**Background**

We make handling equipment and sell it through dealers to importers and parcel depots. Their sea containers arrive floor-loaded with cartons and are still emptied by hand, which is slow, hot and hard on backs. We need a mobile container unloading robot. It drives in, takes cartons off the stack and sends them out on a conveyor behind it.

**Goals**

- Handle 23 kg at a time, as one carton or two lighter ones. The usual carton is 570 × 275 × 280 mm.
- Clear the full 2,340 mm width, from the floor layer to stacks 2,200 mm high.
- Unload 600 cartons an hour.
- Work for 1.5 hours without the site's cable.
- Hold its cartons through an emergency stop.
- Let dealers repair it on site with catalogue drives, bearings and sensors.

**Constraints**

- Volume is 100 machines a year, at a production cost of about €95,000 each.
- The container door is 2,340 mm wide and 2,280 mm high.
- The vehicle body, without its handling equipment, is at most 1,250 mm wide, so that a person can get past when it is stopped.
- Total mass is at most 1,500 kg.
- It must cross dock plates of up to 12.5%, and must not tip at any working reach.
- Air in the container reaches 40 °C.
- The on-board battery system is 48 V. Sites supply 200 V three-phase by trailing cable.
- Cartons leave on a powered extending roller conveyor with its roller tops 640 mm above the floor. Our scope includes the first section, which must let the machine advance at least 600 mm.
- The transfer surface ahead of that conveyor carries 500 N.
- Safety stops meet PL d to ISO 13849-1.

## Design

**What the stack asks of the reach**

The hardest carton lies in a top corner, with its centre 2,060 mm up. The hardest load is 23 kg held by its face, because its weight then hangs ahead of the wrist.

A gantry as wide as the container would reach everything, but nobody could get past it. I choose a six-axis arm on a narrow base, with the belt behind. The shoulder axis is 955 mm up, the lower arm is 840 mm long, and the wrist centre is √(215² + 890²) = 916 mm from the elbow. That gives 1,831 mm from the swing axis.

For the top corner the wrist stands 1,945 mm high and 725 mm off centre. It can still be 1,340 mm ahead of the swing axis, with the cups 376 mm further on. The floor layer is taken from above, with the wrist at 656 mm. A lifting column would add mass for reach that isn't needed.

The arm's foot sits below the deck. The camera mast then ends at 1,915 mm, which is 365 mm under the door header.

**Gripping cartons that touch each other**

Packed cartons leave no gap for forks or clamps, so the gripper uses vacuum. Ejectors would need compressed air, which the vehicle lacks, so a 1.1 kW blower does the work.

Two zones of 24 cups, each 50 mm across, take one carton each. At 12 kPa a zone pulls 24 × 0.00196 m² × 12,000 = 565 N, 2.5 times the weight of 23 kg. I estimate 14 to 22 kPa at the cups, depending on how much the cardboard leaks.

Each cup has a valve that shuts when it is uncovered. Vacuum alone therefore proves nothing, and two photoelectric eyes per zone must also see the carton. The zone valves are open without current, and a safety stop leaves the blower running.

The flange sits near one end of the gripper, so the wrist stays well away from the container wall in a corner.

**Torque, axis by axis**

These sums use estimated masses, with 13 kg for the gripper.

| Axis | Worst need | Rated / peak |
|---|---|---|
| J1 swing | acceleration only | 1,200 / 3,000 N m |
| J2 shoulder | about 1,600 N m, level at full stretch | 1,600 / 4,000 |
| J3 elbow | about 650 N m | 650 / 1,900 |
| J4 roll, J5 bend | 148 N m | 120 / 330 and 125 / 312 |
| J6 flange | (23 × 0.195 + 13 × 0.16) × 9.81 = 64 N m | 65 / 162 |

The 148 N m is (23 × 0.516 + 13 × 0.25) × 9.81. The wrist may carry that for short times only; about 17 kg can be held level by its face without limit. Larger wrist motors would make the forearm heavier, and J2 and J3 have nothing to spare at full stretch.

J1 to J3 use bought cycloidal reducers with their own main bearings. J1's motor stands beside the axis and drives through a 44:72 gear pair, which leaves the centre free for cables. J4 to J6 use bought hypoid sets. Each wrist pinion has a back-to-back pair of angular contact bearings, because its thrust reverses.

**Standing still on soft wheels**

Two steered drive wheels on one diagonal and two castors let the machine shift sideways in a container where it cannot turn. Their track is only 580 mm. About 1,000 kg over the centre then resists 1,000 × 9.81 × 0.29 = 2.8 kN m, less than J2's peak. Four electric jacks on a 900 mm track raise that to 4.4 kN m, and they take the tyres out of the arm's accuracy.

Forwards there is less in hand. The base, about 830 kg, acts some 0.47 m behind the line through the front jacks: 3.8 kN m. That is ample for the static 1.6, but just under J2's peak. The controller must limit hard stops in that direction. A raised or swinging arm also pushes at the shoulder, 955 mm up, so that limit has to be worked out for every direction, and J2's brake must slip below it yet hold the static 1.6, which a catalogue brake has still to show.

**Crossing the dock plate**

At the crest of a 12.5% plate the floor rises 490 × tan 3.6° = 31 mm between the axles. The panels clear 50 mm and the raised jacks 45 mm. Climbing takes about 1.8 kN. The drives give 1.36 kN at rated torque and 3.5 kN at peak, so a climb is short-time work. Only two wheels drive, and their grip on a wet plate needs its own sum.

Belt and conveyor stand on their own castors. Each is towed by two pins in upright slots, which allow 7.5° of pitch against the plate's 7.1°. A rigid coupling would lift wheels off the floor.

**Handing over**

The belt's middle lies 1,645 mm behind the swing axis. With the wrist above a carton there, the arm reaches 1,795 mm. The drum motor pulls 9 / 0.038 = 237 N, and 500 N at a friction of 0.3 needs 150 N.

The conveyor's five scissor cells open from 115 to 250 mm, which gives 675 mm of travel. Each cell holds two 50 mm rollers, so it can hardly close further. Fully open, a 275 mm carton always touches a motor roller.

**Power, hoses and heat**

A 3 kW motor at 48 V would draw over 60 A through the moving cables. An inverter makes 200 V instead, and the motor draws 18 A. The 280 Ah battery lies low between two 20 mm chassis plates, where its 125 kg also serves as ballast.

One wide vacuum hose wouldn't survive the wrist's twist and bend. Seven 12 × 9 mm hoses run up the arm, and seven 9 × 7 mm hoses go through the hollow forearm. A rotary union with a slip ring takes J6's rotation, so the wrist bundle never twists there.

The blower would overheat the electronics. A sheet wall parts them, its exhaust leaves through a pipe under the chassis, and its bay has its own fan. The electronics' 590 W in 150 m³/h of filtered air gives 590 / (150 × 0.335) = 12 K.

**Making a hundred a year**

No die pays at this volume. The cost aim rules out milling the links from solid: the lower arm alone would need an aluminium block of over 70 kg. The foot is sand cast in grey iron and the turret in ductile iron. The moving links are sand cast in A356 to spare J2 and J3. The lower arm's core leaves through the reducer seats, which are then bored in one set-up. Its slimmest section is about 136 × 89 mm with 10 mm walls. As a plain box that has a section modulus of 142 cm³, so 4 kN m gives 28 MPa; the rounded corners raise this somewhat. Sand-cast A356 yields near 165 MPa in temper T6, which the parts list must still name; fatigue at the tapped holes has to be worked out.

The chassis is welded S235. The arm's seat is faced and drilled after welding, since welding distorts it. Panels are 2 mm sheet, cut and bent. The two motor covers are printed. The gripper's cover is vacuum formed in ABS, and its cheeks lean 6° to release from the tool.

A complete bought arm would save development. I put catalogue motors, reducers and bearings into our own castings, so that dealers can replace the motors and reducers singly. Proving the arm is then our task.

**Building and servicing**

The chassis takes its wheels, battery and electrical units first, then the foot, turret and arm. The wrist is built and shimmed on the bench. Mast, harness and gripper follow, then the deck, panels, belt and conveyor.

The battery slides out to the right. The deck lid draws off backward from under the turret. The belt comes off sideways once the left rail is removed and the drum motor's cable is disconnected. The wrist hoses are changed at reducers in the forearm.

**Check against the brief**

- **23 kg:** torque for short holds by the face isn't shown yet. It uses the wrist's short-time rating, and J2, J3 and J6 have next to nothing in hand on estimated masses, without the catch's. The parts have to be weighed and the sums redone. The grip there is to be tested: at 12 kPa and a friction of 0.5 it holds 565 × 0.5 = 282 N, against a weight of 226 N. Suction usually gets a factor of 2, not 1.25, so the catch named below must help. The weight also tips the carton with 226 × 0.14 = 32 N m, and the cups let go about their lowest row at 565 × 0.072 = 41 N m, a factor of only 1.3, so the catch must reach past the carton's middle.
- **Width and stack height:** reach met by geometry; for the turn between the walls see the next point.
- **600 an hour:** to be tested. At full stretch J1 turns about 290 kg m², so a half turn takes some 1.3 s at peak torque, and the cycle allows 6 s. With 23 kg there J1 keeps to 60°/s, or 1.05 rad/s, and the half turn takes 3.14 / 1.05 + 0.5 = 3.5 s. With the empty return that leaves 1.2 s to grip and let go, which is tight; lighter or nearer cartons may turn faster. Between walls 1,170 mm from the middle the arm must also fold before it turns and then reach out again, which these sums leave out. That path and its time have to be worked out.
- **1.5 hours:** met. All rated loads together draw 141 A, and 280 / 141 = 2.0 h.
- **Holding through a stop:** not met yet. The vacuum stays on in a safety stop, but at J1's peak torque a face-held carton 2.35 m out pulls sideways with 23 × 2.35 × 3,000 / 290 = 559 N, twice the grip. At J1's full 180°/s it also pulls away from the cups with 23 × 2.35 × 3.14² = 533 N, nearly all of their 565. With 23 kg at full stretch J1 therefore keeps to 60°/s and 2.1 rad/s², and a safety stop takes 0.5 s to slow it before it cuts the torque. The carton then pulls sideways with 113 N and outward with 59 N, which leaves a grip of (565 − 59) × 0.5 = 253 N. Together with the weight that is all used up: √(226² + 113²) = 253 N. Once a catch bears the weight, the factor is 253 / 113 = 2.2. The other joints' ramps and the scanners' fields, which the longer stop enlarges, have to be worked out; the grip in a hard stop from full speed is then to be tested. Opening the main switch or losing all power does release the cartons, perhaps on someone passing, so the gripper needs a catch under them that holds without power. Its mass falls on J2 to J6, with nothing in hand at J2 to J5 and only 1 N m at J6, and has to be worked out.
- **Catalogue repair:** met for motors and sensors. New gears or bearings in J4 or the wrist need shimming on a bench, so the goal is missed there. Whether dealers may swap ready-shimmed units instead is still to be asked.
- **Door and body width:** met, at 1,915 mm high with the arm folded and about 1,100 mm over the scanners.
- **Mass:** 1,310 kg, estimated; to be weighed.
- **Dock plate:** ground clearance met; the climb, the hitch's travel and the pitch are to be tested. At 7.1° the conveyor's first roller comes within about 1 mm of the pan under the belt. Bent sheet and loose pivots can use that up, so the pan's lip must be shortened.
- **Tipping:** met at rest, but not in hard stops until J2's limit and brake are set; stops in every direction are then to be tested.
- **40 °C:** to be confirmed by a heat run. Units must be ordered for just over 50 °C.
- **48 V and 200 V supply:** met.
- **Conveyor:** met, at 640 mm high with 675 mm of travel.
- **500 N on the belt:** met by calculation; the bed is still to be tested. Spread over the whole of a plain 2.5 mm bed it gives about 80 MPa, but along the bed's middle line about 160 MPa, against a yield near 205. Such a bed sags between 6 and 47 mm, depending on the load's spread and on how firmly the rails hold its sides. Four ribs, 40 mm deep and 5 mm thick, therefore cross it 200 mm apart, welded to the sides that the rails hold. All 500 N on the middle of one rib makes 500 × 0.923 / 4 = 115 N m, which gives 115 / 1.33 = 87 MPa and a sag of 1.6 mm. A 275 mm carton that bears on a line between two ribs stresses the sheet about as much.
- **PL d:** to be assessed. The controller is rated PL e, with two channels that each cut the arm, wheels, belt and rollers.
- **Cost:** not costed, so €95,000 isn't shown; the parts list and labour must be priced. Sand castings, cut and bent sheet, and bought drives serve it.

Two more points stay open. The wrist's hose bundle bends tightly at the end of J5's travel, so it is a wearing part, whose life has to be tested. J3 to J6 have no hard stops, and from about 95° of J5's 140° either way only the controller keeps the gripper off the forearm. Either stops must be added, or that check and its stopping distance proved to PL d.

The model that follows doesn't yet have the catch, J2's new limits, the pan's shorter lip or the castings' temper. All four hold up its release, as do the other joints' stop ramps, the scanners' fields, and the stops or proof that keep the gripper off the forearm.

design.py (build123d, millimetres) builds the pieces and their assembly, and ends with product, the parts list, where each made piece names the folder of its shop programs. Part 1 of 7:

FILE: design.py
"""Container unloading robot: six-axis hollow-wrist arm, vacuum gripper, camera mast, mobile base, belt module and roller conveyor."""
import math
from bisect import bisect
from collections import defaultdict
from contextlib import contextmanager
from functools import cache
from itertools import accumulate, cycle
from typing import NamedTuple

from build123d import *


# ---------------------------------------------------------------- axes and pose
FOOT_Z, SHOULDER_UP, SHOULDER_OUT = 530, 425, 75
LOWER_ARM, ELBOW_UP, FOREARM, FLANGE_OUT = 840, 215, 890, 90
TURRET_UP = 200  # from the swing reducer's face to the shoulder axis
ELBOW_TRAVEL = (-89.5, 220)
SWING, LEAN, PITCH, ROLL, BEND, SPIN = 4, 54.5, 7, 8, 78, 30

ACROSS, ALONG, OVER = Rot(90, 0, 0), Rot(0, 90, 0), Rot(180, 0, 0)  # these turn +z to -y, +x and -z
INWARD, BACK = Rot(-90, 0, 0), Rot(0, -90, 0)  # and these to +y and -x
SIDE = Plane.YZ.location  # for outlines in y and z
FLOOR = Location()
FOOT = Pos(0, 0, FOOT_Z)
TURRET = FOOT * Pos(0, 0, SHOULDER_UP - TURRET_UP) * Rot(0, 0, SWING)
SHOULDER = Pos(SHOULDER_OUT, 0, TURRET_UP)
ARM = TURRET * SHOULDER * Rot(0, -90 - LEAN, 0)
ELBOW = ARM * Pos(LOWER_ARM, 0, 0) * Rot(0, 90 + LEAN - PITCH, 0)
BARREL = Pos(0, 0, ELBOW_UP)
FORE = ELBOW * BARREL * Rot(ROLL, 0, 0)
WRIST = FORE * Pos(FOREARM, 0, 0)
HAND = WRIST * Rot(0, BEND, 0)
TOOL = HAND * Pos(FLANGE_OUT, 0, 0) * BACK * Rot(0, 0, SPIN)

# ---------------------------------------------------------------- materials and finishes
STEEL, SHEET, ALLOY, TURNED = "mild steel S235", "steel DC01", "alloy steel 42CrMo4", "steel C45"
ALU, ALU_SHEET, ALU_CAST = "aluminium 6061-T6", "aluminium 5052-H32", "aluminium A356"
YELLOW, BLACK, PALE = "#f0cc0a paint", "#17181a paint", "#c9cabd paint"
DARK, RED, BRIGHT, ZINC = "#1b1c1e plastic", "#c0202a plastic", "steel", "zinc steel"

# ---------------------------------------------------------------- screws: cap heads 12.9, button heads 10.9, set with thread locker unless they have a lock nut
COARSE = {3: 0.5, 4: 0.7, 5: 0.8, 6: 1, 8: 1.25, 10: 1.5, 12: 1.75, 16: 2}
CLEARANCE = {3: 3.4, 4: 4.5, 5: 5.5, 6: 6.6, 8: 9, 10: 11, 12: 13.5, 16: 18}
COUNTERBORE = {3: 6.5, 4: 7.6, 5: 9.5, 6: 11, 8: 14.5, 10: 17.5, 12: 20, 16: 32}
CAP_HEAD = {3: (5.5, 2.5), 4: (7, 3), 5: (8.5, 4), 6: (10, 5), 8: (13, 6), 10: (16, 8), 12: (18, 10), 16: (24, 14)}  # ISO 4762: head, key
BUTTON_HEAD = {4: (7.6, 2.5), 5: (9.5, 3), 6: (10.5, 4), 8: (14, 5)}  # ISO 7380
SUNK_HEAD = 2.24  # ISO 10642: the head, in diameters
RIVET_HOLE, RIVET_NECK = {4: 6.1, 5: 7.1, 6: 9.1}, 4  # a rivet nut's hole, and the length before its thread
CAP, BUTTON, SUNK = "Cap screw", "Button screw", "Countersunk screw"
STANDARDS = {CAP: "ISO4762", BUTTON: "ISO7380", SUNK: "ISO10642"}
ON, UNDER = (Align.CENTER, Align.CENTER, Align.MIN), (Align.CENTER, Align.CENTER, Align.MAX)
CUT = Mode.SUBTRACT
PRESS, MILLED_PLAY = 0.03, 0.1  # a hub on a motor's shaft; the play of a reducer's case in its seat
SHIM = 0.5  # every shim is chosen at assembly, from 0.3 to 0.7, by tooth contact, backlash or preload


class Bolts(NamedTuple):
    """A set of like screws. Each seat lies under a head, with z toward the driver; the thread starts grip below it."""
    seats: list
    d: int
    length: int
    grip: float
    head: str = CAP

    def at(self, *places):
        return self._replace(seats=[p * s for p in places for s in self.seats])

    def seen_from(self, place):
        return self.at(place.inverse())


def circle_of(pcd, angles, z=0, start=0):
    angles = [start + k * 360 / angles for k in range(angles)] if isinstance(angles, int) else angles
    return [Rot(0, 0, a) * Pos(pcd / 2, 0, z) for a in angles]


def grid(xs, ys, z=0):
    return [Pos(x, y, z) for x in xs for y in ys]


def both(v):
    return (-v, v)


def point(frame, x=0, y=0, z=0):
    return [round(v, 4) for v in (frame * Pos(x, y, z)).position]


def way(frame, x=0, y=0, z=1):
    return [round(v, 7) for v in ((frame * Pos(x, y, z)).position - frame.position).normalized()]


def female(*sets):
    """The tapped holes of a bought unit."""
    return [{"male": False, "d": b.d, "pitch": COARSE[b.d], "from": point(s, z=-b.grip), "to": point(s, z=-b.length - 1)} for b in sets for s in b.seats]


# ---------------------------------------------------------------- features, used inside BuildPart
def spun(profile):
    return Solid.revolve(Face(Wire.make_polygon([(r, 0, z) for r, z in profile])), 360, Axis.Z)


def lathe(profile, at=FLOOR, mode=Mode.ADD):
    """Revolves a profile of (radius, z) about the z of one or several places."""
    shape = spun(profile)
    add([p * shape for p in (at if isinstance(at, list) else [at])], mode=mode)


def disc(d, z0, z1, at=FLOOR, bore=0, mode=Mode.ADD):
    lathe([(bore / 2, z0), (d / 2, z0), (d / 2, z1), (bore / 2, z1)], at, mode)


def bore(d, mouth, end, at=FLOOR, lead=0):
    """A bore from its mouth to its end, with a lead-in chamfer."""
    rim = [(d / 2 + lead, mouth), (d / 2, mouth + math.copysign(lead, end - mouth))] if lead else [(d / 2, mouth)]
    lathe([(0, mouth), *rim, (d / 2, end), (0, end)], at, CUT)


def outline(corners, r=0):
    """A polygon; a third number at a corner is its own radius."""
    with BuildSketch() as sketch:
        add(Face(Wire.make_polygon([(c[0], c[1], 0) for c in corners])))
        for c in corners:
            if radius := (c[2] if len(c) > 2 else r):
                fillet(sketch.vertices().sort_by_distance((c[0], c[1], 0))[0], radius)
    return sketch.face()


def shrunk(corners, by):
    """An anticlockwise outline, drawn in by that much on all sides."""
    pts, out = [Vector(c[0], c[1]) for c in corners], []
    for k, (p, c) in enumerate(zip(pts, corners)):
        a, b = (p - pts[k - 1]).normalized(), (pts[(k + 1) % len(pts)] - p).normalized()
        m, n = Vector(-a.Y, a.X), Vector(-b.Y, b.X)
        q = p + (m + n) * (by / (1 + m.dot(n)))
        out.append((q.X, q.Y, max(c[2] - math.copysign(by, b.dot(m)), 3)))
    return outline(out)


def oblong(xs, ys, r=0):
    w, h = abs(xs[1] - xs[0]), abs(ys[1] - ys[0])
    with BuildSketch() as sketch:
        with Locations((sum(xs) / 2, sum(ys) / 2)):
            if 2 * r >= min(w, h) - 1e-6:
                SlotOverall(max(w, h), min(w, h), rotation=90 * (h > w))
            elif r:
                RectangleRounded(w, h, r)
            else:
                Rectangle(w, h)
    return sketch.face()


def prism(face, z0, z1, at=FLOOR, mode=Mode.ADD):
    shape = Solid.extrude(Pos(0, 0, z0) * face, (0, 0, z1 - z0))
    add([p * shape for p in (at if isinstance(at, list) else [at])], mode=mode)


def block(xs, ys, zs, r=0, at=FLOOR, mode=Mode.ADD):
    prism(oblong(xs, ys, r), *zs, at, mode)


def hexagon(flats):
    return outline([(flats / math.sqrt(3) * math.cos(k * math.pi / 3), flats / math.sqrt(3) * math.sin(k * math.pi / 3)) for k in range(6)])


def octagon(side, corner):
    a, b = side / 2, side / 2 - corner
    return outline([(a, -b), (a, b), (b, a), (-b, a), (-a, b), (-a, -b), (-b, -a), (b, -a)])


def clear(*sets, sink=0):
    """Clearance holes, counterbored or spot-faced from sink above the seat."""
    for b in sets:
        r, head = CLEARANCE[b.d] / 2, COUNTERBORE[b.d] / 2
        lathe([(0, -b.grip), (r, -b.grip), (r, 0), *([(head, 0), (head, sink)] if sink else []), (0, sink)], b.seats, CUT)


def countersink(bolts):
    r, head = CLEARANCE[bolts.d] / 2, SUNK_HEAD * bolts.d / 2
    lathe([(0, -bolts.grip), (r, -bolts.grip), (r, r - head), (head, 0), (0, 0)], bolts.seats, CUT)


def tap(*sets, through=0):
    """Tapped holes: through a wall of that thickness, or blind with the tap drill's run-out and point."""
    for b in sets:
        pitch = COARSE[b.d]
        r, core, end = b.d / 2, (b.d - pitch) / 2, -b.length - 1.5 * pitch
        floor = end - 2 * pitch
        blind = [(r, end), (core, end), (core, floor), (0, floor - core * math.tan(math.radians(20)))]
        lathe([(0, -b.grip), (r, -b.grip), *([(r, -b.grip - through), (0, -b.grip - through)] if through else blind)], b.seats, CUT)


def rivet_holes(*sets, wall=4):
    for b in sets:
        bore(RIVET_HOLE[b.d], -b.grip, -b.grip - wall, b.seats)


def pin_hole(d, mouth, end, at):
    """A blind reamed hole, drilled a little deeper."""
    bore(d, mouth, end, at)
    bore(d - 0.2, end, end + math.copysign(1.5, end - mouth), at)


def tapped_as_sold(*sets):
    for b in sets:
        bore(b.d, -b.grip, -b.length - 1, b.seats)


def strip(path, t, r):
    """The section of a bent sheet: its one face follows the path, and the metal lies to the left. r is the inside radius."""
    pts = [Vector(*p) for p in path]
    runs = [(b - a).normalized() for a, b in zip(pts, pts[1:])]
    left = [Vector(-d.Y, d.X) for d in runs]
    near, far = [(*path[0], 0)], [(*tuple(pts[0] + left[0] * t)[:2], 0)]
    for p, d, m, n in zip(pts[1:], runs[1:], left, left[1:]):
        q, turns_left = p + (m + n) * (t / (1 + m.dot(n))), d.dot(m) > 0
        near.append((p.X, p.Y, r + t * turns_left))
        far.append((q.X, q.Y, r + t * (not turns_left)))
    return outline([*near, (*path[-1], 0), (*tuple(pts[-1] + left[-1] * t)[:2], 0), *far[::-1]])


def pan(w, h, depth, t):
    """A tray with four folded walls, its floor on z = 0 and its corners open."""
    for wide, long, turn in ((w, h, 0), (h, w, 90)):
        prism(strip([(-wide / 2, depth), (-wide / 2, 0), (wide / 2, 0), (wide / 2, depth)], t, t), *both(long / 2 - 3 * t), Rot(0, 0, turn) * ACROSS)


def box_tube(w, h, wall, z0, z1, at=FLOOR):
    block(both(w / 2), both(h / 2), (z0, z1), wall + 1, at)
    block(both(w / 2 - wall), both(h / 2 - wall), (z0, z1), 1, at, CUT)


def thread(d, pitch, z0, z1, male=True):
    return [{"male": male, "d": d, "pitch": pitch, "from": [0, 0, z0], "to": [0, 0, z1]}]


BACKLASH = 0.08  # of the module, on each gear


def spur(module, teeth):
    """The outline of a 20 degree involute gear, with a tooth on +x."""
    pitch = module * teeth / 2
    base, root, tip = pitch * math.cos(math.radians(20)), pitch - 1.25 * module, pitch + module
    unwound = lambda r: math.tan(a := math.acos(min(base / r, 1))) - a
    half = lambda r: (math.pi / 2 - BACKLASH) / teeth + unwound(pitch) - unwound(r)
    radii, edges = (root, pitch - 0.6 * module, pitch, tip), []
    spot = lambda r, k, side: Vector(r, 0).rotate(Axis.Z, 360 * k / teeth + side * math.degrees(half(r)))
    for k in range(teeth):
        edges += [Edge.make_line(spot(root, k, -1), spot(radii[1], k, -1)), Edge.make_three_point_arc(*(spot(r, k, -1) for r in radii[1:])),
                  Edge.make_line(spot(tip, k, -1), spot(tip, k, 1)), Edge.make_three_point_arc(*(spot(r, k, 1) for r in radii[:0:-1])),
                  Edge.make_line(spot(radii[1], k, 1), spot(root, k, 1)), Edge.make_line(spot(root, k, 1), spot(root, k + 1, -1))]
    return Face(Wire(edges))


# ---------------------------------------------------------------- sculpted bodies
def section(x, y0, y1, z0, z1, n, mid, slope, side):
    """The outline across X at x: y0 to y1 wide at height mid, z0 to z1 high. n: 2 an ellipse, 3 full, 6 nearly square; (above, below) if they differ. Both halves lean in from mid by slope, the draft."""
    y, half, edges = (y0 + y1) / 2, (y1 - y0) / 2, []
    for high, power in zip((z1 - mid, z0 - mid), n if isinstance(n, tuple) else (n, n)):
        if abs(high) < 1e-6:
            edges.append(Edge.make_line((x, y1, mid), (x, y0, mid)))
            continue
        lean = min(slope * abs(high), 0.6 * half)
        turns = [k * math.pi / 400 for k in range(401)]
        rise = [abs(math.sin(t)) ** (2 / power) if 0 < k < 400 else 0 for k, t in enumerate(turns)]
        fine = [Vector(x, y + (half - lean * r) * math.copysign(abs(math.cos(t)) ** (2 / power), math.cos(t)), mid + high * r) for t, r in zip(turns, rise)]
        run = [0, *accumulate((b - a).length for a, b in zip(fine, fine[1:]))]
        spots = [(bisect(run, s := run[-1] * k / 12) - 1, s) for k in range(1, 12)]
        points = [fine[0], *(fine[i] + (fine[i + 1] - fine[i]) * ((s - run[i]) / (run[i + 1] - run[i])) for i, s in spots), fine[-1]]
        ways = [Vector(0, -lean, way * high).normalized() * (run[-1] / 12) for way in (1, -1)]
        edges.append(Edge.make_spline(points, ways, parameters=list(range(13)), scale=False))
    return Wire([edges[side < 0], Edge.make_line((x, y0, mid), (x, y1, mid))] if side else edges)


def rounded(s, depth, how):
    """Rows that close the end s over depth: a "dome", a barrel about "y" or "z" (which narrows at its tip, for draft), or "flat" with an edge of that radius."""
    x, y0, y1, z0, z1, n, mid = s
    y, out = (y0 + y1) / 2, []
    for f in (0.12, 0.2, 0.3, 0.4, 0.5, 0.6, 0.7, 0.8, 0.87, 0.93, 0.97, 0.99, 1):
        fy, fz = {"dome": (f, f), "y": (1, f), "z": (f, 1 - (1 - f) ** 4 * 1.3), "flat": (1, 1)}[how]
        edge = abs(depth) * (1 - f) * (how == "flat")
        out.append((x + depth * (1 - math.sqrt(1 - f * f)), y + (y0 - y) * fy + edge, y + (y1 - y) * fy - edge, mid + (z0 - mid) * fz + edge, mid + (z1 - mid) * fz - edge, n, mid))
    return out


def even(rows):
    """Rows at even steps, on curves that pass through the given ones and never overshoot them: a loft through uneven sections bulges."""
    flat = [(*r[:5], *(r[5] if isinstance(r[5], tuple) else (r[5], r[5])), r[6]) for r in rows]
    steps = [math.hypot(b[0] - a[0], max(abs(v - u) for u, v in zip(a[1:5], b[1:5]))) for a, b in zip(flat, flat[1:])]
    rates = [[(v - u) / h for u, v in zip(a, b)] for a, b, h in zip(flat, flat[1:], steps)]
    slopes = [rates[0], *([2 * p * q / (p + q) if p * q > 0 else 0 for p, q in zip(a, b)] for a, b in zip(rates, rates[1:])), rates[-1]]
    out, count = [], min(max(round(sum(steps) / 15), 20), 40)
    for i in range(count):
        s, k = i * sum(steps) / (count - 1), 0
        while k < len(steps) - 1 and s > steps[k]:
            s, k = s - steps[k], k + 1
        t, h = s / steps[k], steps[k]
        r = [(1 + 2 * t) * (1 - t) ** 2 * a + t * (1 - t) ** 2 * h * p + t * t * (3 - 2 * t) * b + t * t * (t - 1) * h * q for a, b, p, q in zip(flat[k], flat[k + 1], slopes[k], slopes[k + 1])]
        out.append((*r[:5], (r[5], r[6]), r[7]))
    return out


def laid(rows, wall, start, end, past):
    rows = [(*r[:5], r[5] if len(r) > 5 else 2.5, r[6] if len(r) > 6 else (r[3] + r[4]) / 2) for r in rows]
    if wall:
        slope = lambda k, i: (rows[min(k + 1, len(rows) - 1)][i] - rows[max(k - 1, 0)][i]) / (rows[min(k + 1, len(rows) - 1)][0] - rows[max(k - 1, 0)][0])
        rows = [(r[0], *(r[i] + wall * math.hypot(1, slope(k, i)) * (1 if i % 2 else -1) for i in range(1, 5)), *r[5:]) for k, r in enumerate(rows)]
    for way, how in ((1, start), (-1, end)):
        first, rest = (rows[0], rows[1:]) if way > 0 else (rows[-1], rows[-2::-1])
        first = (first[0] + way * (wall if how else -past * bool(wall)), *first[1:])
        rows = ((rounded(first, way * max(how[0] - wall, 1), how[1]) if how else [first]) + rest)[::way]
    return even(rows)


def body(rows, wall=0.0, start=None, end=None, side=0, past=1.0, draft=1.5, at=Plane.XY):
    """A smooth solid along X through rows (x, y0, y1, z0, z1, n, mid); n and mid may be left off; mid = z0 (a flat bottom) is for solid bodies with square or dome ends only.
    start, end: (depth, "dome", "y", "z" or "flat") closes that end inside the first or last x, round or with an edge radius, and the next row lies further in than depth; None cuts it square and leaves it open.
    With wall: the room inside, which runs past an open end. side: 1 or -1 gives only what lies above or below mid; a room then reaches 1 past it, so that a half shell is the one less the other. at: where X, Y and Z lie."""
    rows = [(*r[:6], r[6] - side * bool(wall)) for r in laid(rows, wall, start, end, past)]
    near = [(rows[max(k - 1, 0)], rows[min(k + 1, len(rows) - 1)]) for k in range(len(rows))]
    steep = [min(math.hypot(1, max(abs(b[1] - a[1]), abs(b[2] - a[2])) / (b[0] - a[0])), 4) for a, b in near]
    return Solid.make_loft([at * section(*r, math.tan(math.radians(draft)) * s, side) for r, s in zip(rows, steep)])


# ---------------------------------------------------------------- parts list, places and order of assembly
PIECES, PLACES, BODIES, JOINS, JOINTS, COUPLES, DRIVES, LOOPS, STOPS = {}, defaultdict(list), {"base": []}, [], [], [], [], [], []
BENCHES = [[]]  # the order of assembly, and above it the groups being built aside


def made(name, material, finish, **more):
    def listed(make):
        PIECES[name] = {"folder": make.__name__.removeprefix("make_"), "material": material, "finish": finish, **more}
        return cache(make)
    return listed


def bought(name, sold_as, finish=None, grams=None, material="steel", **more):
    def listed(make):
        PIECES[name] = {"bought": sold_as, **({"finish": finish, "material": material, "grams": grams} if finish else {}), **more}
        return cache(make)
    return listed


def copy_of(name, place, body):
    PLACES[name].append(place)
    BODIES.setdefault(body, []).append(copy := f"{name}-{len(PLACES[name])}")
    return copy


def step(copies, come, travel):
    """One step of the order; come is a direction, or the words of another way in."""
    BENCHES[-1].append({"put": copies, **({} if not BENCHES[-1] else come if isinstance(come, dict) else {"from": come, "travel": travel})})


def put(name, place, body, travel=60, come=None, **joins):
    """Fits one copy, along its own z unless told otherwise, and joins it."""
    copy = copy_of(name, place, body)
    step([copy], come or way(place), travel)
    JOINS.extend([copy, other, how] for how, others in joins.items() for other in (others if isinstance(others, list) else [others]))
    return copy


def put_all(name, places, body, travel=60, come=None, **joins):
    """Fits several copies, in one step for each direction."""
    copies, sides = [copy_of(name, p, body) for p in places], defaultdict(list)
    for copy, place in zip(copies, places):
        sides[None if come else tuple(round(v, 5) + 0.0 for v in way(place))].append(copy)
        JOINS.extend([copy, other, how] for how, other in joins.items())
    for side, lot in sides.items():
        step(lot, come or list(side), travel)
    return copies


def put_unit(parts, travel=60, come=None):
    """Fits the (name, place, body) parts of one bought unit together."""
    copies = [copy_of(*part) for part in parts]
    step(copies, come or way(parts[0][1]), travel)
    return copies


def moves(frame, *legs):
    """A way in of several straight moves, from the copy's place outward."""
    return {"path": [[round(v * math.hypot(*leg), 4) for v in way(frame, *leg)] for leg in legs]}


def screw(bolts, frame, body, come=None, travel=0):
    name = f"{bolts.head} M{bolts.d}x{bolts.length}"
    PIECES[name] = {"bought": f"{STANDARDS[bolts.head]} M{bolts.d}x{bolts.length}", "finish": "blackened steel"}
    return put_all(name, bolts.at(frame).seats, body, travel or bolts.length + 5, come)


@contextmanager
def aside(name, come, travel=100):
    """What is fitted within is built on the bench, and goes in as one."""
    BENCHES.append([])
    yield
    steps = BENCHES.pop()
    BENCHES[-1].append({"group": name, "steps": steps})
    step(["@" + name], come, travel)


def hinge(name, on, moves, frame, span=None, **more):
    JOINTS.append({"name": name, "type": "hinge", "on": on, "moves": moves, "at": point(frame), "axis": way(frame), **({"range": span} if span else {}), **more})


# ---------------------------------------------------------------- standard parts
@cache
def make_cap_screw(d, length):
    head, key = CAP_HEAD[d]
    with BuildPart() as part:
        lathe([(0, -length), (d / 2 - 0.4, -length), (d / 2, 0.4 - length), (d / 2, 0), (head / 2, 0), (head / 2, 0.9 * d), (0.45 * head, d), (0, d)])
        prism(hexagon(key), 0.45 * d, d, mode=CUT)
    return part.part


@cache
def make_button_screw(d, length):
    head, key = BUTTON_HEAD[d]
    with BuildPart() as part:
        lathe([(0, -length), (d / 2 - 0.4, -length), (d / 2, 0.4 - length), (d / 2, 0), (head / 2, 0), (head / 2, 0.08 * d), (0.45 * head, 0.22 * d), (0.24 * head, 0.55 * d), (0, 0.55 * d)])
        prism(hexagon(key), 0.22 * d, d, mode=CUT)
    return part.part


@cache
def make_countersunk_screw(d, length):
    head = SUNK_HEAD * d / 2
    with BuildPart() as part:
        lathe([(0, -length), (0.4 * d, -length), (d / 2, 0.1 * d - length), (d / 2, d / 2 - head), (head, 0), (0, 0)])
        prism(hexagon(2 * d / 3), -0.4 * d, 0, mode=CUT)
    return part.part


def ring(inside, outside, width):
    with BuildPart() as part:
        disc(outside, 0, width, bore=inside)
    return part.part


def inner_ring(inside, outside, width):
    return ring(inside, inside + 0.32 * (outside - inside), width)


def outer_ring(inside, outside, width):
    """With its row of balls or rollers as one rib"""
    with BuildPart() as part:
        disc(outside, 0, width, bore=inside + 0.7 * (outside - inside))
        disc(outside - 1, 0.2 * width, 0.8 * width, bore=inside + 0.32 * (outside - inside) + 0.06)
    return part.part


def taper_ring(inside, outside, width, cup):
    """The cup, or the cone with its rollers as one ring; the cone's big end is at z = 0"""
    big = inside / 2 + 0.43 * (outside - inside) + 0.03 * cup
    seat = (outside if cup else inside) / 2
    race = lambda z: (big - z * math.tan(math.radians(12)), z)
    rib = inside / 2 + 0.16 * (outside - inside)
    rollers = [(rib, 0), (rib, 0.15 * width), race(0.15 * width), race(0.85 * width), (rib, 0.85 * width), (rib, width)]
    with BuildPart() as part:
        lathe([(seat, 0), *([race(0), race(width)] if cup else rollers), (seat, width)])
    return part.part


def lip_seal(shaft, outside, width):
    r, rim = shaft / 2, outside / 2
    with BuildPart() as part:
        lathe([(r + 1, 0), (rim, 0), (rim, width), (rim - 1.2, width), (rim - 1.2, 1.2), (r + 2, 1.2), (r + 1.2, 0.8 * width), (r - 0.2, 0.8 * width), (r - 0.2, 0.6 * width)])
    return part.part


def shaft_nut(d, outside, width):
    """Its narrow face, at z = 0, bears on the work."""
    with BuildPart() as part:
        lathe([(d / 2, 0), ((d + outside) / 4, 0), (outside / 2, width / 4), (outside / 2, width), (d / 2, width)])
        block((-width / 4, 1), both(0.3 * width), (0, width), at=circle_of(outside, 4), mode=CUT)
    return part.part


def oil_plugs(*seats):
    return Bolts(list(seats), 6, 5, 0)


def oil_way(plugs, length):
    """A spot face, a plug's thread, and its tap drill run on into a gear room."""
    bore(COUNTERBORE[plugs.d], 9, 0, plugs.seats)
    bore(plugs.d, 0, -8, plugs.seats)
    bore(plugs.d - COARSE[plugs.d], 0, -length, plugs.seats)


@bought("Oil plug", "hexagon socket sealing plug M6 x 5, coated thread", "blackened steel", 1, threads=thread(6, 1, 0, -5))
def make_oil_plug():
    with BuildPart() as part:
        disc(6, -5, 0)
        prism(hexagon(3), -2.5, 0, mode=CUT)
    return part.part


def cable_bush(outside, inside, length):
    """Drawn a fortieth over the size of its hole."""
    r, z, outside = inside / 2, length / 2, 1.025 * outside
    with BuildPart() as part:
        lathe([(r + 1, -z), (outside / 2 - 1, -z), (outside / 2, 1 - z), (outside / 2, z), (r + 1, z), (r, z - 3), (r, 3 - z)])
    return part.part


def dowel(d, length):
    with BuildPart() as part:
        Cylinder(d / 2, length, align=ON)
        chamfer(part.edges().filter_by(GeomType.CIRCLE), d / 10)
    return part.part


def key(width, height, length):
    with BuildPart() as part:
        block(both(length / 2), both(width / 2), (0, height), width / 2)
    return part.part


def lock_nut(d, flats, nut, height):
    with BuildPart() as part:
        prism(hexagon(flats), 0, nut)
        lathe([(0, nut), (0.47 * flats, nut), (0.4 * flats, height), (0, height)])
        bore(d, 0, 2 * d)
    return part.part


@bought("Lock nut M5", "ISO7040 M5")
def make_lock_nut_m5():
    return lock_nut(5, 8, 4.7, 6.2)


@bought("Lock nut M6", "ISO7040 M6")
def make_lock_nut_m6():
    return lock_nut(6, 10, 5.1, 6.9)


@bought("Lock nut M8", "ISO7040 M8")
def make_lock_nut_m8():
    return lock_nut(8, 13, 6.8, 9.2)


@cache
def make_rivet_nut(d):
    """Without the bulge that setting throws up behind the wall"""
    with BuildPart() as part:
        disc(RIVET_HOLE[d], -RIVET_NECK - 1.5 * d, 0, bore=d)
        bore(d + 0.6, 0, -RIVET_NECK)
    return part.part


def rivet_nuts(bolts, frame, body, *pieces, come=None):
    """Sets a nut for each screw in the nearest copy of those pieces."""
    d, name = bolts.d, f"Rivet nut M{bolts.d}"
    PIECES[name] = {"bought": f"knurled blind rivet nut M{d}, flush head", "finish": ZINC, "material": "steel", "threads": thread(d, COARSE[d], -RIVET_NECK, -RIVET_NECK - 1.5 * d, False)}
    hosts = {f"{piece}-{k}": place.position for piece in pieces for k, place in enumerate(PLACES[piece], 1)}
    places = [frame * s * Pos(0, 0, -bolts.grip) for s in bolts.seats]
    JOINS.extend([nut, min(hosts, key=lambda h: (hosts[h] - p.position).length), "crimp"] for nut, p in zip(put_all(name, places, body, 20, come), places))


def bolt_through(bolts, frame, body, travel=16):
    screw(bolts, frame, body)
    put_all(f"Lock nut M{bolts.d}", [frame * s * Pos(0, 0, -bolts.grip) * OVER for s in bolts.seats], body, travel)


def bearing(name, place, fixed, moving, come=None, travel=40):
    return put_unit([(name + " outer", place, fixed), (name + " inner", place, moving)], travel, come)


# ================================================================ servo motors and reducers, their sizes and ratios
class Servo(NamedTuple):
    """Flange face at z = 0, shaft toward -z. Stator, brake and encoder end at those heights."""
    side: int
    pilot: int
    pcd: int
    screw: int
    flange: int
    shaft: int
    collar: int
    reach: int
    key: int
    stator: int
    brake: int
    encoder: int

    @property
    def bolts(self):
        return Bolts(circle_of(self.pcd, 4, self.flange, 45), self.screw, {8: 25, 6: 20, 4: 16}[self.screw], self.flange)

    @property
    def seal(self):
        """Shaft, outside and width of the lip seal in the pilot's face."""
        return self.shaft + 5, self.shaft + 21, 7

    def socket(self, which):
        """The mouth of the power (-1) or encoder (1) socket; both look toward the flange."""
        return Pos(self.side / 2 + 17, which * min(17, self.side // 6), self.brake - 26) * OVER

    def tail(self, which):
        """The same on the small motors, which have them in the end cap."""
        return Pos(0, which * 10, self.encoder)


BIG_SERVO = Servo(130, 110, 145, 8, 12, 24, 31, 50, 8, 160, 215, 260)
ELBOW_SERVO = Servo(100, 95, 115, 8, 11, 19, 26, 50, 6, 145, 190, 225)
ROLL_SERVO = Servo(80, 70, 90, 6, 8, 16, 8, 35, 5, 92, 128, 150)
BEND_SERVO = Servo(60, 50, 70, 4, 7, 12, 14, 25, 4, 105, 142, 165)
SPIN_SERVO = BEND_SERVO._replace(stator=80, brake=117, encoder=140)
BIG_MOTOR = "AC servo motor 3 kW 13 N m 200 V 18 A, 45 A peak, 4500 rpm at most, 130 flange, with shaft seal, 24 V brake and absolute encoder"
ELBOW_MOTOR = "AC servo motor 2 kW 6.4 N m 200 V 9 A, 27 A peak, 4500 rpm at most, 100 flange, with shaft seal, 24 V brake and absolute encoder"
ROLL_MOTOR = "AC servo motor 750 W 2.4 N m 200 V, 80 flange, with shaft seal, 24 V brake and absolute encoder"
BEND_MOTOR = "AC servo motor 600 W 2.1 N m 200 V, 60 flange, with shaft seal, 24 V brake and absolute encoder"
SPIN_MOTOR = "AC servo motor 400 W 1.4 N m 200 V, 60 flange, with shaft seal, 24 V brake and absolute encoder"
PINION_SCREW = Bolts([Pos(0, 0, -BIG_SERVO.reach - 4) * OVER], 8, 20, 4, BUTTON)
GEAR_SCREW = Bolts([Pos(0, 0, -BEND_SERVO.reach - 2.2) * OVER], 5, 10, 2.2, BUTTON)


def servo_stator(s, seal=False):
    with BuildPart() as part:
        prism(octagon(s.side, 0.07 * s.side), 0, s.flange)
        prism(octagon(s.side, 0.3 * s.side), s.flange, s.stator)
        lathe([(0, 0), (s.pilot / 2 - 0.02, 0), (s.pilot / 2 - 0.02, -2.5), (s.pilot / 2 - 0.5, -3), (0, -3)])
        bore(0.5 * s.side + 1, s.flange + 6, s.stator)
        bore(s.shaft + 5.06, -3, s.stator)
        if seal:
            bore(s.seal[1], -3, s.seal[2] - 3)
        clear(s.bolts)
    return part.part


def servo_seal(s):
    """Its lip looks toward the gear room, and keeps grease from the windings and the dry brake."""
    with BuildPart() as part:
        add(Pos(0, 0, s.seal[2] - 3) * OVER * lip_seal(*s.seal))
    return part.part


def servo_rotor(s):
    """Shaft with its key, magnet pack, brake disc and code disc"""
    with BuildPart() as part:
        disc(s.shaft, -s.reach, s.brake + 8)
        disc(s.shaft + 5, -s.collar, s.stator - 2)
        disc(0.5 * s.side, s.flange + 6.1, s.stator - 0.1)
        disc(0.65 * s.side, s.stator + 12, s.stator + 17)
        disc(0.4 * s.side, s.brake + 6, s.brake + 8)
        block((0, s.shaft / 2 + 0.4 * s.key), both(s.key / 2 - 0.01), (1 - s.reach, -s.collar - 1))
        if s is BIG_SERVO:
            tapped_as_sold(PINION_SCREW)
        if s in (BEND_SERVO, SPIN_SERVO):
            tapped_as_sold(GEAR_SCREW)
    return part.part


def servo_brake(s, sockets=True):
    with BuildPart() as part:
        prism(octagon(s.side, 0.3 * s.side), s.stator, s.brake)
        chamfer(part.edges().group_by(Axis.Z)[0], 1)
        bore(s.shaft + 0.06, s.stator, s.brake)
        bore(0.65 * s.side + 2, s.stator + 11.7, s.stator + 17.3)
        if sockets:
            block((s.side / 2 - 8, s.side / 2 + 29), both(s.socket(1).position.Y + 13), (s.brake - 18, s.brake), 6)
            disc(22, -8, 0, [s.socket(-1), s.socket(1)])
    return part.part


def servo_encoder(s):
    with BuildPart() as part:
        prism(octagon(0.84 * s.side, 0.24 * s.side), s.brake, s.encoder)
        chamfer(part.edges().group_by(Axis.Z)[-1], 0.06 * s.side)
        bore(0.6 * s.side, s.brake, s.encoder - 4)
        bore(0.1 * s.side, s.encoder, s.brake + 10, circle_of(0.8 * s.side, 4, 0, 45))
    return part.part


def keyed_bore(s, z0, z1, tight=PRESS):
    """DIN 6885 bore for that motor's shaft."""
    bore(s.shaft - tight, z0, z1)
    block((0, s.shaft / 2 + 0.45 * s.key), both(s.key / 2), (z0, z1), mode=CUT)


@bought("Main motor stator", BIG_MOTOR, BLACK, 8200)
def make_main_motor_stator():
    return servo_stator(BIG_SERVO, seal=True)


@bought("Main motor seal", BIG_MOTOR, "black rubber", 15, "rubber FKM")
def make_main_motor_seal():
    return servo_seal(BIG_SERVO)


@bought("Main motor rotor", BIG_MOTOR, BRIGHT, 3300, threads=female(PINION_SCREW))
def make_main_motor_rotor():
    return servo_rotor(BIG_SERVO)


@bought("Main motor brake", BIG_MOTOR, BLACK, 2900)
def make_main_motor_brake():
    return servo_brake(BIG_SERVO)


@bought("Main motor encoder", BIG_MOTOR, RED, 400, "PBT-GF30")
def make_main_motor_encoder():
    return servo_encoder(BIG_SERVO)


@bought("Elbow motor stator", ELBOW_MOTOR, BLACK, 3900)
def make_elbow_motor_stator():
    return servo_stator(ELBOW_SERVO, seal=True)


@bought("Elbow motor seal", ELBOW_MOTOR, "black rubber", 15, "rubber FKM")
def make_elbow_motor_seal():
    return servo_seal(ELBOW_SERVO)


@bought("Elbow motor rotor", ELBOW_MOTOR, BRIGHT, 1500)
def make_elbow_motor_rotor():
    return servo_rotor(ELBOW_SERVO)


@bought("Elbow motor brake", ELBOW_MOTOR, BLACK, 1400)
def make_elbow_motor_brake():
    return servo_brake(ELBOW_SERVO)


@bought("Elbow motor encoder", ELBOW_MOTOR, RED, 300, "PBT-GF30")
def make_elbow_motor_encoder():
    return servo_encoder(ELBOW_SERVO)


@bought("Roll motor stator", ROLL_MOTOR, BLACK, 1600)
def make_roll_motor_stator():
    return servo_stator(ROLL_SERVO)


@bought("Roll motor rotor", ROLL_MOTOR, BRIGHT, 600)
def make_roll_motor_rotor():
    return servo_rotor(ROLL_SERVO)


@bought("Roll motor brake", ROLL_MOTOR, BLACK, 700)
def make_roll_motor_brake():
    return servo_brake(ROLL_SERVO)


@bought("Roll motor encoder", ROLL_MOTOR, RED, 120, "PBT-GF30")
def make_roll_motor_encoder():
    return servo_encoder(ROLL_SERVO)


@bought("Bend motor stator", BEND_MOTOR, BLACK, 1150)
def make_bend_motor_stator():
    return servo_stator(BEND_SERVO)


@bought("Bend motor rotor", BEND_MOTOR, BRIGHT, 400, threads=female(GEAR_SCREW))
def make_bend_motor_rotor():
    return servo_rotor(BEND_SERVO)


@bought("Bend motor brake", BEND_MOTOR, BLACK, 450)
def make_bend_motor_brake():
    return servo_brake(BEND_SERVO, sockets=False)


@bought("Bend motor encoder", BEND_MOTOR, RED, 100, "PBT-GF30")
def make_bend_motor_encoder():
    return servo_encoder(BEND_SERVO)


@bought("Spin motor stator", SPIN_MOTOR, BLACK, 850)
def make_spin_motor_stator():
    return servo_stator(SPIN_SERVO)


@bought("Spin motor rotor", SPIN_MOTOR, BRIGHT, 300, threads=female(GEAR_SCREW))
def make_spin_motor_rotor():
    return servo_rotor(SPIN_SERVO)


@bought("Spin motor brake", SPIN_MOTOR, BLACK, 450)
def make_spin_motor_brake():
    return servo_brake(SPIN_SERVO, sockets=False)


@bought("Spin motor encoder", SPIN_MOTOR, RED, 100, "PBT-GF30")
def make_spin_motor_encoder():
    return servo_encoder(SPIN_SERVO)


def fit_servo(name, place, on, rotor, travel=70, come=None):
    parts = put_unit([(f"{name} motor {p}", place, rotor if p == "rotor" else on) for p in ("stator", "rotor", "brake", "encoder", "seal") if f"{name} motor {p}" in PIECES], travel, come)
    hinge(rotor, on, rotor, place)
    return parts


class Cycloid(NamedTuple):
    """The carrier's face is at z = 0, and the unit lies toward +z. Pins, discs, cranks, main bearings and seal are inside it."""
    carrier: int
    body: int
    flange: int
    rim: tuple
    height: int
    hole: int
    case_bolts: Bolts
    carrier_bolts: Bolts


J1_UNIT = Cycloid(196, 216, 256, (32, 54), 80, 110, Bolts([p * OVER for p in circle_of(236, 12, 32, 15)], 10, 40, 22),
                  Bolts([p * OVER for p in circle_of(176, (*range(27, -94, -15), 155, 141), -45)], 10, 60, 45))
J2_UNIT = Cycloid(170, 202, 238, (20, 40), 84, 40, Bolts([p * OVER for p in circle_of(220, 12, 20, 15)], 10, 40, 20),
                  Bolts([p * OVER for p in circle_of(142, [q + a for q in range(0, 360, 90) for a in (-22, 0, 22)], -14)], 10, 30, 14))
J3_UNIT = Cycloid(140, 160, 189, (18, 34), 70, 34, Bolts([p * OVER for p in circle_of(175, 12, 18, 15)], 8, 30, 16),
                  Bolts([p * OVER for p in circle_of(120, [q + a for q in range(0, 360, 90) for a in (-22, 0, 22)], -15)], 8, 30, 15))
J1_RATIO, J2_RATIO, J3_RATIO = 89, 145, 121
J1_REDUCER = "hollow cycloidal reducer 89:1, 1200 N m, 256 flange, with main bearings, seals and drain plug"
J2_REDUCER = "cycloidal reducer 145:1, 1600 N m, 238 flange, greased, with main bearings, seal, and a cover with the grease outlet"
J3_REDUCER = "cycloidal reducer 121:1, 784 N m, 189 flange, greased, with main bearings, seal, and a cover with the grease outlet"
SWING_MODULE, SWING_TEETH, SWING_GEAR_Z, SWING_FACE = 2, (44, 72), 20, 18
SWING_GEAR_BOLTS = Bolts(circle_of(98, 6, SWING_FACE), 5, 30, SWING_FACE)
OIL_COVER_BOLTS = Bolts(circle_of(128, 6, J1_UNIT.height + 8), 5, 16, 8)
# grease enters at the motor's side, passes the carrier's three openings, and leaves by a boss on the far cover and a pipe through the lower arm
J2_OUTLET, J3_OUTLET, GREASE_PIPE = oil_plugs(Pos(60, 0, J2_UNIT.height + 12)), oil_plugs(Pos(45, 0, J3_UNIT.height + 6)), 36


def cycloid_case(u, outlet=None):
    with BuildPart() as part:
        disc(u.body - 0.04, 6, u.height)
        chamfer(part.edges().filter_by(GeomType.CIRCLE), 1)
        disc(u.flange, *u.rim)
        bore(u.carrier + 0.06, 0, u.height)
        bore(u.carrier + 8, 24, u.height - 16)
        clear(u.case_bolts)
        if outlet:
            boss = outlet.seats[0].position.Z - u.height
            disc(u.carrier + 2, u.height - 3.5, u.height)
            disc(14, -boss, 0, outlet.seats)
            tapped_as_sold(outlet)
            bore(5, 0, -boss - 4, outlet.seats)
    return part.part


def cycloid_carrier(u, spigot=0, short=0):
    with BuildPart() as part:
        disc(u.carrier - 0.04, 0, u.height - short)
        chamfer(part.edges().filter_by(GeomType.CIRCLE), 0.5)
        disc(u.carrier + 7.9, 24.05, u.height - 16.05)
        if spigot:
            disc(spigot - 0.04, -4, 0)
        bore(u.hole, -4, u.height)
        bore(u.hole + 8, 40, 56)
        if short:
            bore(14, 0, u.height, circle_of(u.hole + 36, 3, start=60))
        tapped_as_sold(u.carrier_bolts)
    return part.part


def cycloid_input(u, s, start):
    with BuildPart() as part:
        disc(u.hole - 0.1, start, u.height - 4)
        disc(u.hole + 7.9, 40.05, 55.95)
        keyed_bore(s, start, start + s.reach - s.collar + 2, -0.02)  # a sliding fit, so that the motor draws out
    return part.part


@bought("Swing reducer case", J1_REDUCER, BLACK, 6000)
def make_swing_reducer_case():
    return cycloid_case(J1_UNIT)


@bought("Swing reducer carrier", J1_REDUCER, "blackened steel", 12500, threads=female(J1_UNIT.carrier_bolts, OIL_COVER_BOLTS))
def make_swing_reducer_carrier():
    with BuildPart() as part:
        add(cycloid_carrier(J1_UNIT, GEAR_ROOM))
        tapped_as_sold(OIL_COVER_BOLTS)
    return part.part


SWING_INPUT_BOLTS = SWING_GEAR_BOLTS.at(OVER * Pos(0, 0, SWING_GEAR_Z))


@bought("Swing reducer input", J1_REDUCER, BRIGHT, 3800, threads=female(SWING_INPUT_BOLTS))
def make_swing_reducer_input():
    with BuildPart() as part:
        disc(J1_UNIT.hole - 0.1, -SWING_GEAR_Z, J1_UNIT.height - 5)
        disc(J1_UNIT.hole + 7.9, 40.05, 55.95)
        disc(85.96, -SWING_GEAR_Z - 4, 0)
        bore(79, -30, J1_UNIT.height)
        tapped_as_sold(SWING_INPUT_BOLTS)
    return part.part


@bought("Shoulder reducer case", J2_REDUCER, BLACK, 9500, threads=female(J2_OUTLET))
def make_shoulder_reducer_case():
    return cycloid_case(J2_UNIT, J2_OUTLET)


@bought("Shoulder reducer carrier", J2_REDUCER, "blackened steel", 12000, threads=female(J2_UNIT.carrier_bolts))
def make_shoulder_reducer_carrier():
    return cycloid_carrier(J2_UNIT, short=5)


@bought("Shoulder reducer input", J2_REDUCER, BRIGHT, 650)
def make_shoulder_reducer_input():
    return cycloid_input(J2_UNIT, BIG_SERVO, BIG_SERVO.collar - (EAR[1] - EAR[0]))


@bought("Elbow reducer case", J3_REDUCER, YELLOW, 4000, threads=female(J3_OUTLET))
def make_elbow_reducer_case():
    return cycloid_case(J3_UNIT, J3_OUTLET)


@bought("Elbow reducer carrier", J3_REDUCER, "blackened steel", 5200, threads=female(J3_UNIT.carrier_bolts))
def make_elbow_reducer_carrier():
    return cycloid_carrier(J3_UNIT, short=5)


@bought("Elbow reducer input", J3_REDUCER, BRIGHT, 400)
def make_elbow_reducer_input():
    return cycloid_input(J3_UNIT, ELBOW_SERVO, ELBOW_SERVO.collar - (TUB_FLOOR[1] - TUB_FLOOR[0]))


# ================================================================ foot and swing axis
FOOT_SIDE, FOOT_HOLES, FOOT_PLATE = 343, 293, 24
FOOT_TOP = SHOULDER_UP - TURRET_UP - J1_UNIT.rim[1]
J1_PLACE = Pos(0, 0, SHOULDER_UP - TURRET_UP) * OVER
FOOT_BOLTS = Bolts(grid(both(FOOT_HOLES / 2), both(FOOT_HOLES / 2), FOOT_PLATE - 2), 16, 45, FOOT_PLATE - 2)
FOOT_DOWELS = grid(both(158), [100])
FOOT_TOOLING = grid(both(112), both(158)) + grid(both(158), [-100])
HATCH, HATCH_T = Pos(0, -160, 88) * ACROSS, 5
HATCH_ROOM = (both(46), (-52, 34), (-70, -12), 12, HATCH)
HATCH_BOLTS = Bolts(grid(both(56), both(36), HATCH_T), 5, 14, HATCH_T)
CELL_BOX_BOLTS, CELL_LEAD = Bolts(grid(both(38), [12], HATCH_T + 5.5), 4, 10, 5.5), Pos(0, 12, -3) * OVER


@cache
def foot_casting():
    half = FOOT_SIDE / 2
    with BuildPart() as part:
        loft([oblong(both(half), both(half), 24), Pos(0, 0, FOOT_PLATE) * oblong(both(half - 1), both(half - 1), 23)])
        lathe([(0, 10), (156, 10), (155, FOOT_PLATE), (149, FOOT_PLATE + 6), (131, FOOT_TOP), (0, FOOT_TOP)])
        loft([Pos(0, 0, 20) * oblong(both(72), (-166, -60), 8), Pos(0, 0, 136) * oblong(both(68), (-162.5, -60), 8)])
        lathe([(0, 0), (139, 0), (122, 118), (106, 140), (105, FOOT_TOP), (0, FOOT_TOP)], mode=CUT)
        block(*HATCH_ROOM, mode=CUT)
    return part.part


@made("Foot", "cast iron", BLACK)
def make_foot():
    with BuildPart() as part:
        add(foot_casting())
        bore(J1_UNIT.body + MILLED_PLAY, FOOT_TOP, 130, lead=0.8)
        block(both(80), (-46, 60), (0, 10), at=HATCH, mode=CUT)
        bore(50, 0, -50, HATCH)
        tap(J1_UNIT.case_bolts.at(J1_PLACE), HATCH_BOLTS.at(HATCH))
        clear(FOOT_BOLTS, sink=4)
        bore(12, 0, FOOT_PLATE, FOOT_DOWELS)
        bore(6.6, 0, FOOT_PLATE, FOOT_TOOLING)
    return part.part


@made("Foot plate", STEEL, BLACK)
def make_foot_plate():
    with BuildPart() as part:
        block(both(64), both(44), (0, HATCH_T), 6)
        clear(HATCH_BOLTS)
        tap(CELL_BOX_BOLTS, through=HATCH_T)
        bore(16, -8, 0, CELL_LEAD)
    return part.part


@bought("Encoder battery", "encoder back-up battery box 6 V with four cells and leads", DARK, 320, "ABS")
def make_encoder_battery():
    with BuildPart() as part:
        block(both(31), (-22, 42), (HATCH_T, 42), 5)
        fillet(part.edges().group_by(Axis.Z)[-1], 2)
        block(both(44), (4, 20), (HATCH_T, HATCH_T + CELL_BOX_BOLTS.grip), 3)
        disc(15.8, -8, 0, CELL_LEAD)
        clear(CELL_BOX_BOLTS)
    return part.part


@bought("Foot dowel", "ISO2338 12x30")
def make_foot_dowel():
    return dowel(12, 30)

@made("Swing gear", ALLOY, BRIGHT)
def make_swing_gear():
    with BuildPart() as part:
        prism(spur(SWING_MODULE, SWING_TEETH[1]), 0, SWING_FACE)
        bore(86, 0, SWING_FACE, lead=0.5)
        clear(SWING_GEAR_BOLTS)
    return part.part


@made("Swing pinion", ALLOY, BRIGHT)
def make_swing_pinion():
    with BuildPart() as part:
        prism(spur(SWING_MODULE, SWING_TEETH[0]), 0, SWING_FACE + 2)
        bore(BIG_SERVO.shaft, SWING_FACE + 2, 0, lead=0.5)
        keyed_bore(BIG_SERVO, 0, SWING_FACE + 2, 0)
    return part.part


@bought("Pinion washer", "washer DIN 440 9 x 28 x 3", ZINC, 13)
def make_pinion_washer():
    return ring(9, 28, 3)


TUBE_BOLTS = Bolts(circle_of(88, 4, 4, 15), 4, 12, 4)
# turret, guide tube, oil cover and carrier turn as one, so two O-rings at rest shut the gear room, and nothing touches the fast input shaft
TUBE_SEAT, TUBE_GROOVES, GROOVE_D, GROOVE_WIDTH, CORD = 76, (-18, -158), 72, 3.15, 2.5


@made("Swing guide tube", "acetal (POM)", DARK)
def make_swing_guide_tube():
    r = TUBE_SEAT / 2 - 0.1
    with BuildPart() as part:
        lathe([(33, -168), (35, -170), (37, -170), (r, -169), (r, 0), (49, 0), (49, 4), (36, 4), (33, 1)])
        disc(TUBE_SEAT, *both(GROOVE_WIDTH / 2), [Pos(0, 0, z) for z in TUBE_GROOVES], GROOVE_D, CUT)
        clear(TUBE_BOLTS)
    return part.part


@bought("Guide tube seal", "O-ring NBR 71 x 2.5", "black rubber", 1.5, "rubber NBR")
def make_guide_tube_seal():
    """Drawn as it is squeezed between groove and seat."""
    inner, outer, half = GROOVE_D / 2 - 0.1, TUBE_SEAT / 2 + 0.1, CORD / 2 + 0.1
    with BuildPart() as part:
        lathe([(inner, -0.6), (inner + 0.6, -half), (outer - 0.6, -half), (outer, -0.6), (outer, 0.6), (outer - 0.6, half), (inner + 0.6, half), (inner, 0.6)])
    return part.part


@made("Swing oil cover", ALU, "aluminium")
def make_swing_oil_cover():
    z, r, spigot = J1_UNIT.height, TUBE_SEAT / 2, J1_UNIT.hole / 2 - 0.03
    with BuildPart() as part:
        lathe([(r + 1, z - 3), (spigot - 0.5, z - 3), (spigot, z - 2.5), (spigot, z), (72, z), (72, z + OIL_COVER_BOLTS.grip), (46, z + OIL_COVER_BOLTS.grip), (46, z + 14), (r, z + 14), (r, z - 0.5)])
        clear(OIL_COVER_BOLTS)
    return part.part


# ================================================================ turret
EAR, EAR_RADIUS = (75, 100), 116  # the motor's and the reducer's face, to the right of the swing axis
DISH_RIM, DISH_TOP, MOTOR_SEAT, GEAR_ROOM, MAST_PAD = 48, 60, 70, 154, -200
J1_BEARING = 150
J1_MOTOR = Rot(0, 0, J1_BEARING) * Pos(SWING_MODULE * sum(SWING_TEETH) / 2, 0, MOTOR_SEAT) * Rot(0, 0, 180)
J2_MOTOR = SHOULDER * Pos(0, -EAR[0], 0) * INWARD * Rot(0, 0, -90)
J2_PLACE = ACROSS * Pos(0, 0, EAR[1])
MAST_PAD_BOLTS = Bolts([Pos(MAST_PAD - 10, y, 42) * BACK for y in (-15, 25, 65, 105)], 10, 25, 10)
SWING_BUSH, HOSE_POST = Pos(0, 0, MOTOR_SEAT - 10), Rot(0, 0, 210) * Pos(140, 0, DISH_TOP)
POST_SPLIT, POST_BOLTS = Pos(31, -4, 95) * Rot(0, 135, 0) * Rot(0, 0, -90), Bolts(grid([-22], both(18), 5), 5, 16, 5)
EAR_TOOLING = [SHOULDER * ACROSS * p for p in circle_of(190, range(60, 360, 60))]
SWING_PLUG = oil_plugs(*circle_of(136, [30], DISH_TOP - 1))  # fills the swing gears and reducer
SHOULDER_PLUGS = oil_plugs(SHOULDER * Pos(-13.5, -sum(EAR) / 2, EAR_RADIUS - 8))  # grease in
# a screw's head under the turret meets a block that two of the reducer's case screws hold, 2 degrees past each end of J1
SWING_STOP = Bolts([p * OVER for p in circle_of(240, [180])], 12, 16, 0)
STOP_BLOCK, STOP_EAR = J1_PLACE * Pos(0, 0, J1_UNIT.rim[0]) * OVER, 8
STOP_STEPS = ((41, STOP_EAR), (21, 18), (8, 30))  # half length and height of its ears, its back and its tooth
STOP_BOLTS = Bolts([J1_UNIT.case_bolts.seats[k] * Pos(0, 0, STOP_EAR) for k in (0, -1)], 10, 45, J1_UNIT.case_bolts.grip + STOP_EAR)
MOTOR_PAD = [(-66, -66, 12), (66, -66, 20), (168, -48, 45), (168, 48, 45), (66, 66, 20), (-66, 66, 12)]
DISH_FLOOR = [(104, -104, 100), (104, 104, 95), (-120, 124, 40), (-172, 60, 40), (-98, -104, 90)]
DISH_BELLY = [(178, -112, 55), (126, 122, 90), (-150, 152, 40), (-194, 70, 40), (-140, -112, 85)]
DISH_EDGE = [(208, -116, 25), (134, 128, 88), (-160, 162, 40), (-200, 74, 40), (-160, -116, 80)]
DISH_CROWN = [(205, -114, 24), (132, 126, 86), (-159, 161, 39), (-198, 74, 39), (-158, -114, 78)]


def ear_outline():
    x, r = SHOULDER_OUT, EAR_RADIUS
    with BuildSketch() as sketch:
        with BuildLine():
            Polyline((x - r, TURRET_UP + 6), (x - r - 8, DISH_RIM + 2), (x + r + 6, DISH_RIM + 2), (x + r, TURRET_UP + 6))
            ThreePointArc((x + r, TURRET_UP + 6), (x, TURRET_UP + r), (x - r, TURRET_UP + 6))
        make_face()
    return sketch.face()


@cache
def turret_casting():
    top = TURRET_UP + EAR_RADIUS + 1
    with BuildPart() as ear:
        prism(ear_outline(), EAR[0] - 10, EAR[1] + 10, ACROSS)
        prism(outline([(-EAR[1] - 9, DISH_RIM), (7 - EAR[0], DISH_RIM), (2 - EAR[0], top), (-EAR[1] - 4, top)]), -100, 250, SIDE, Mode.INTERSECT)
    with BuildPart() as part:
        loft([outline(DISH_FLOOR), Pos(0, 0, 28) * outline(DISH_BELLY), Pos(0, 0, DISH_RIM) * outline(DISH_EDGE)])
        loft([Pos(0, 0, DISH_RIM) * outline(DISH_EDGE), Pos(0, 0, DISH_TOP) * outline(DISH_CROWN)])
        add(ear.part)
        loft([Pos(0, 0, z) * oblong((x0, x1), (-95, y), 5) for z, x0, x1, y in ((50, 158, 180, -20), (115, 160, 178, -54), (220, 163, 175, -70))])  # the rib that braces the ear
        loft([J1_MOTOR * Pos(0, 0, -12) * shrunk(MOTOR_PAD, -2), J1_MOTOR * outline(MOTOR_PAD)])
        prism(outline([(-30, 26), (120, 26), (122, DISH_RIM), (121, DISH_TOP - 1), (-31, DISH_TOP - 1), (-32, DISH_RIM)]), MAST_PAD, -130, SIDE)
    return part.part


@made("Turret", "ductile iron", YELLOW)
def make_turret():
    with BuildPart() as part:
        add(turret_casting())
        bore(GEAR_ROOM, 0, 46, lead=0.8)
        bore(TUBE_SEAT, MOTOR_SEAT, 40, lead=0.8)
        bore(BIG_SERVO.pilot, 0, -5, J1_MOTOR, 0.8)
        bore(96, 0, 9 - MOTOR_SEAT, J1_MOTOR)
        bore(J2_UNIT.body + 4, 12, 4, SHOULDER * J2_PLACE)
        bore(J2_UNIT.carrier, 4, 0, SHOULDER * J2_PLACE, 0.8)
        block(both(70), both(70), (0, 8), 11, J2_MOTOR, CUT)
        bore(BIG_SERVO.pilot, 0, -30, J2_MOTOR)
        bore(6.6, EAR[0] - 8, EAR[1] + 8, EAR_TOOLING)
        clear(J1_UNIT.carrier_bolts.at(OVER), sink=26)
        clear(J2_UNIT.carrier_bolts.at(SHOULDER * J2_PLACE), sink=20)
        tap(BIG_SERVO.bolts.at(J1_MOTOR), TUBE_BOLTS.at(Pos(0, 0, MOTOR_SEAT)), MAST_PAD_BOLTS, POST_BOLTS.at(HOSE_POST), SWING_STOP)
        tap(BIG_SERVO.bolts.at(J2_MOTOR), through=EAR[1] - EAR[0])
        oil_way(SWING_PLUG, 16)
        oil_way(SHOULDER_PLUGS, 64)
    return part.part


@made("Swing stop block", ALLOY, "blackened steel")
def make_swing_stop_block():
    """Cut from bar that is sold quenched and tempered."""
    with BuildPart() as part:
        for half, height in STOP_STEPS:
            block((0, J1_UNIT.flange), both(half), (0, height))
        disc(J1_UNIT.flange, 0, STOP_STEPS[-1][1], bore=J1_UNIT.body + 1, mode=Mode.INTERSECT)
        clear(STOP_BOLTS.at(J1_PLACE).seen_from(STOP_BLOCK))
    return part.part


# ================================================================ lower arm
ARM_FACE, ARM_PARTING, ARM_WALL = 140, 160, 10
ARM_ROWS = [(x, front, back, ARM_FACE + 3, side, (n, 6), ARM_PARTING) for x, front, back, side, n in (
    (-121, -121, 121, 224, 2.3), (70, -100, 123, 234, 2.6), (162, -50, 134, 242, 3), (281, -15, 140, 242, 3), (413, -4, 135, 238, 3),
    (557, -12, 124, 232, 3), (672, -38, 114, 224, 3), (774, -80, 104, 212, 3.2), (LOWER_ARM + 97, -97, 97, 204, 3.5))]
ARM_ENDS = dict(start=(121, "z"), end=(97, "z"), at=Plane.XZ)
ARM_HEAD, HEAD_FACE = Pos(LOWER_ARM, 0, 0) * ACROSS, 218
ARM_HUBS = ((ACROSS, J2_UNIT, 31), (ARM_HEAD, J3_UNIT, 24))  # place, reducer, depth of the screw ring
J3_PLACE = ACROSS * Pos(0, 0, ARM_FACE - J3_UNIT.rim[1])
CLAMPS = [Pos(x, -ARM_FACE, z) * Rot(0, slant, 0) for x, z, slant in ((120, 130, -6), (385, 137, 3), (635, 118, -8))]  # on the arm's back edge
GREASE_OUTLETS = [J2_PLACE * J2_OUTLET.seats[0], Pos(LOWER_ARM, 0, 0) * J3_PLACE * J3_OUTLET.seats[0]]
ARM_TOOLING = [p * Pos(0, 0, GREASE_PIPE) for p in GREASE_OUTLETS]  # the grease pipes' holes; the mill holds the casting by them
BUFFER = Rot(0, -30, 0) * Pos(183, -ARM_FACE) * INWARD  # it meets the edges of the turret's ear 2 degrees past each end of J2
BUFFER_D, BUFFER_SOCKET = 28, 50  # its shank sits in a post that is cast from wall to wall
BUFFER_STUD = Bolts([BUFFER * Pos(0, 0, -BUFFER_SOCKET)], 12, 18, 0)
ARM_PADS = [c * Pos(0, 0, -34) * ACROSS for c in CLAMPS]
ARM_BOSSES = Bolts([ACROSS * Pos(x, z, 212) for x, z in ((22, 105), (78, 109))], 8, 10, 0)  # spare fixing points
CLAMP_BOLTS = Bolts([Pos(x, 8, -34) * INWARD for x in both(9)], 5, 16, 8)
HOSE_D, LINE_D, SQUEEZE = 42, 18, 0.5
# a twin clamp parts at y = 0, with the grey bundle and the black line along z, and one screw between them
CLAMP_SPLIT, EYES, CLAMP_ENDS, CAP_HIGH = SIDE * Pos(-52, 30) * Rot(0, 0, 218), {"hose": Pos(0, 0), "line": Pos(46, 0)}, (-28, 61), 27
TWIN_SCREW = Bolts([Pos(28.5, -CAP_HIGH) * ACROSS], 5, 40, CAP_HIGH)
CLAMP_WASHER = 2  # under the top clamp's screw
WASHER_SCREW = Bolts([TWIN_SCREW.seats[0] * Pos(0, 0, CLAMP_WASHER)], 5, 40, CAP_HIGH + CLAMP_WASHER)
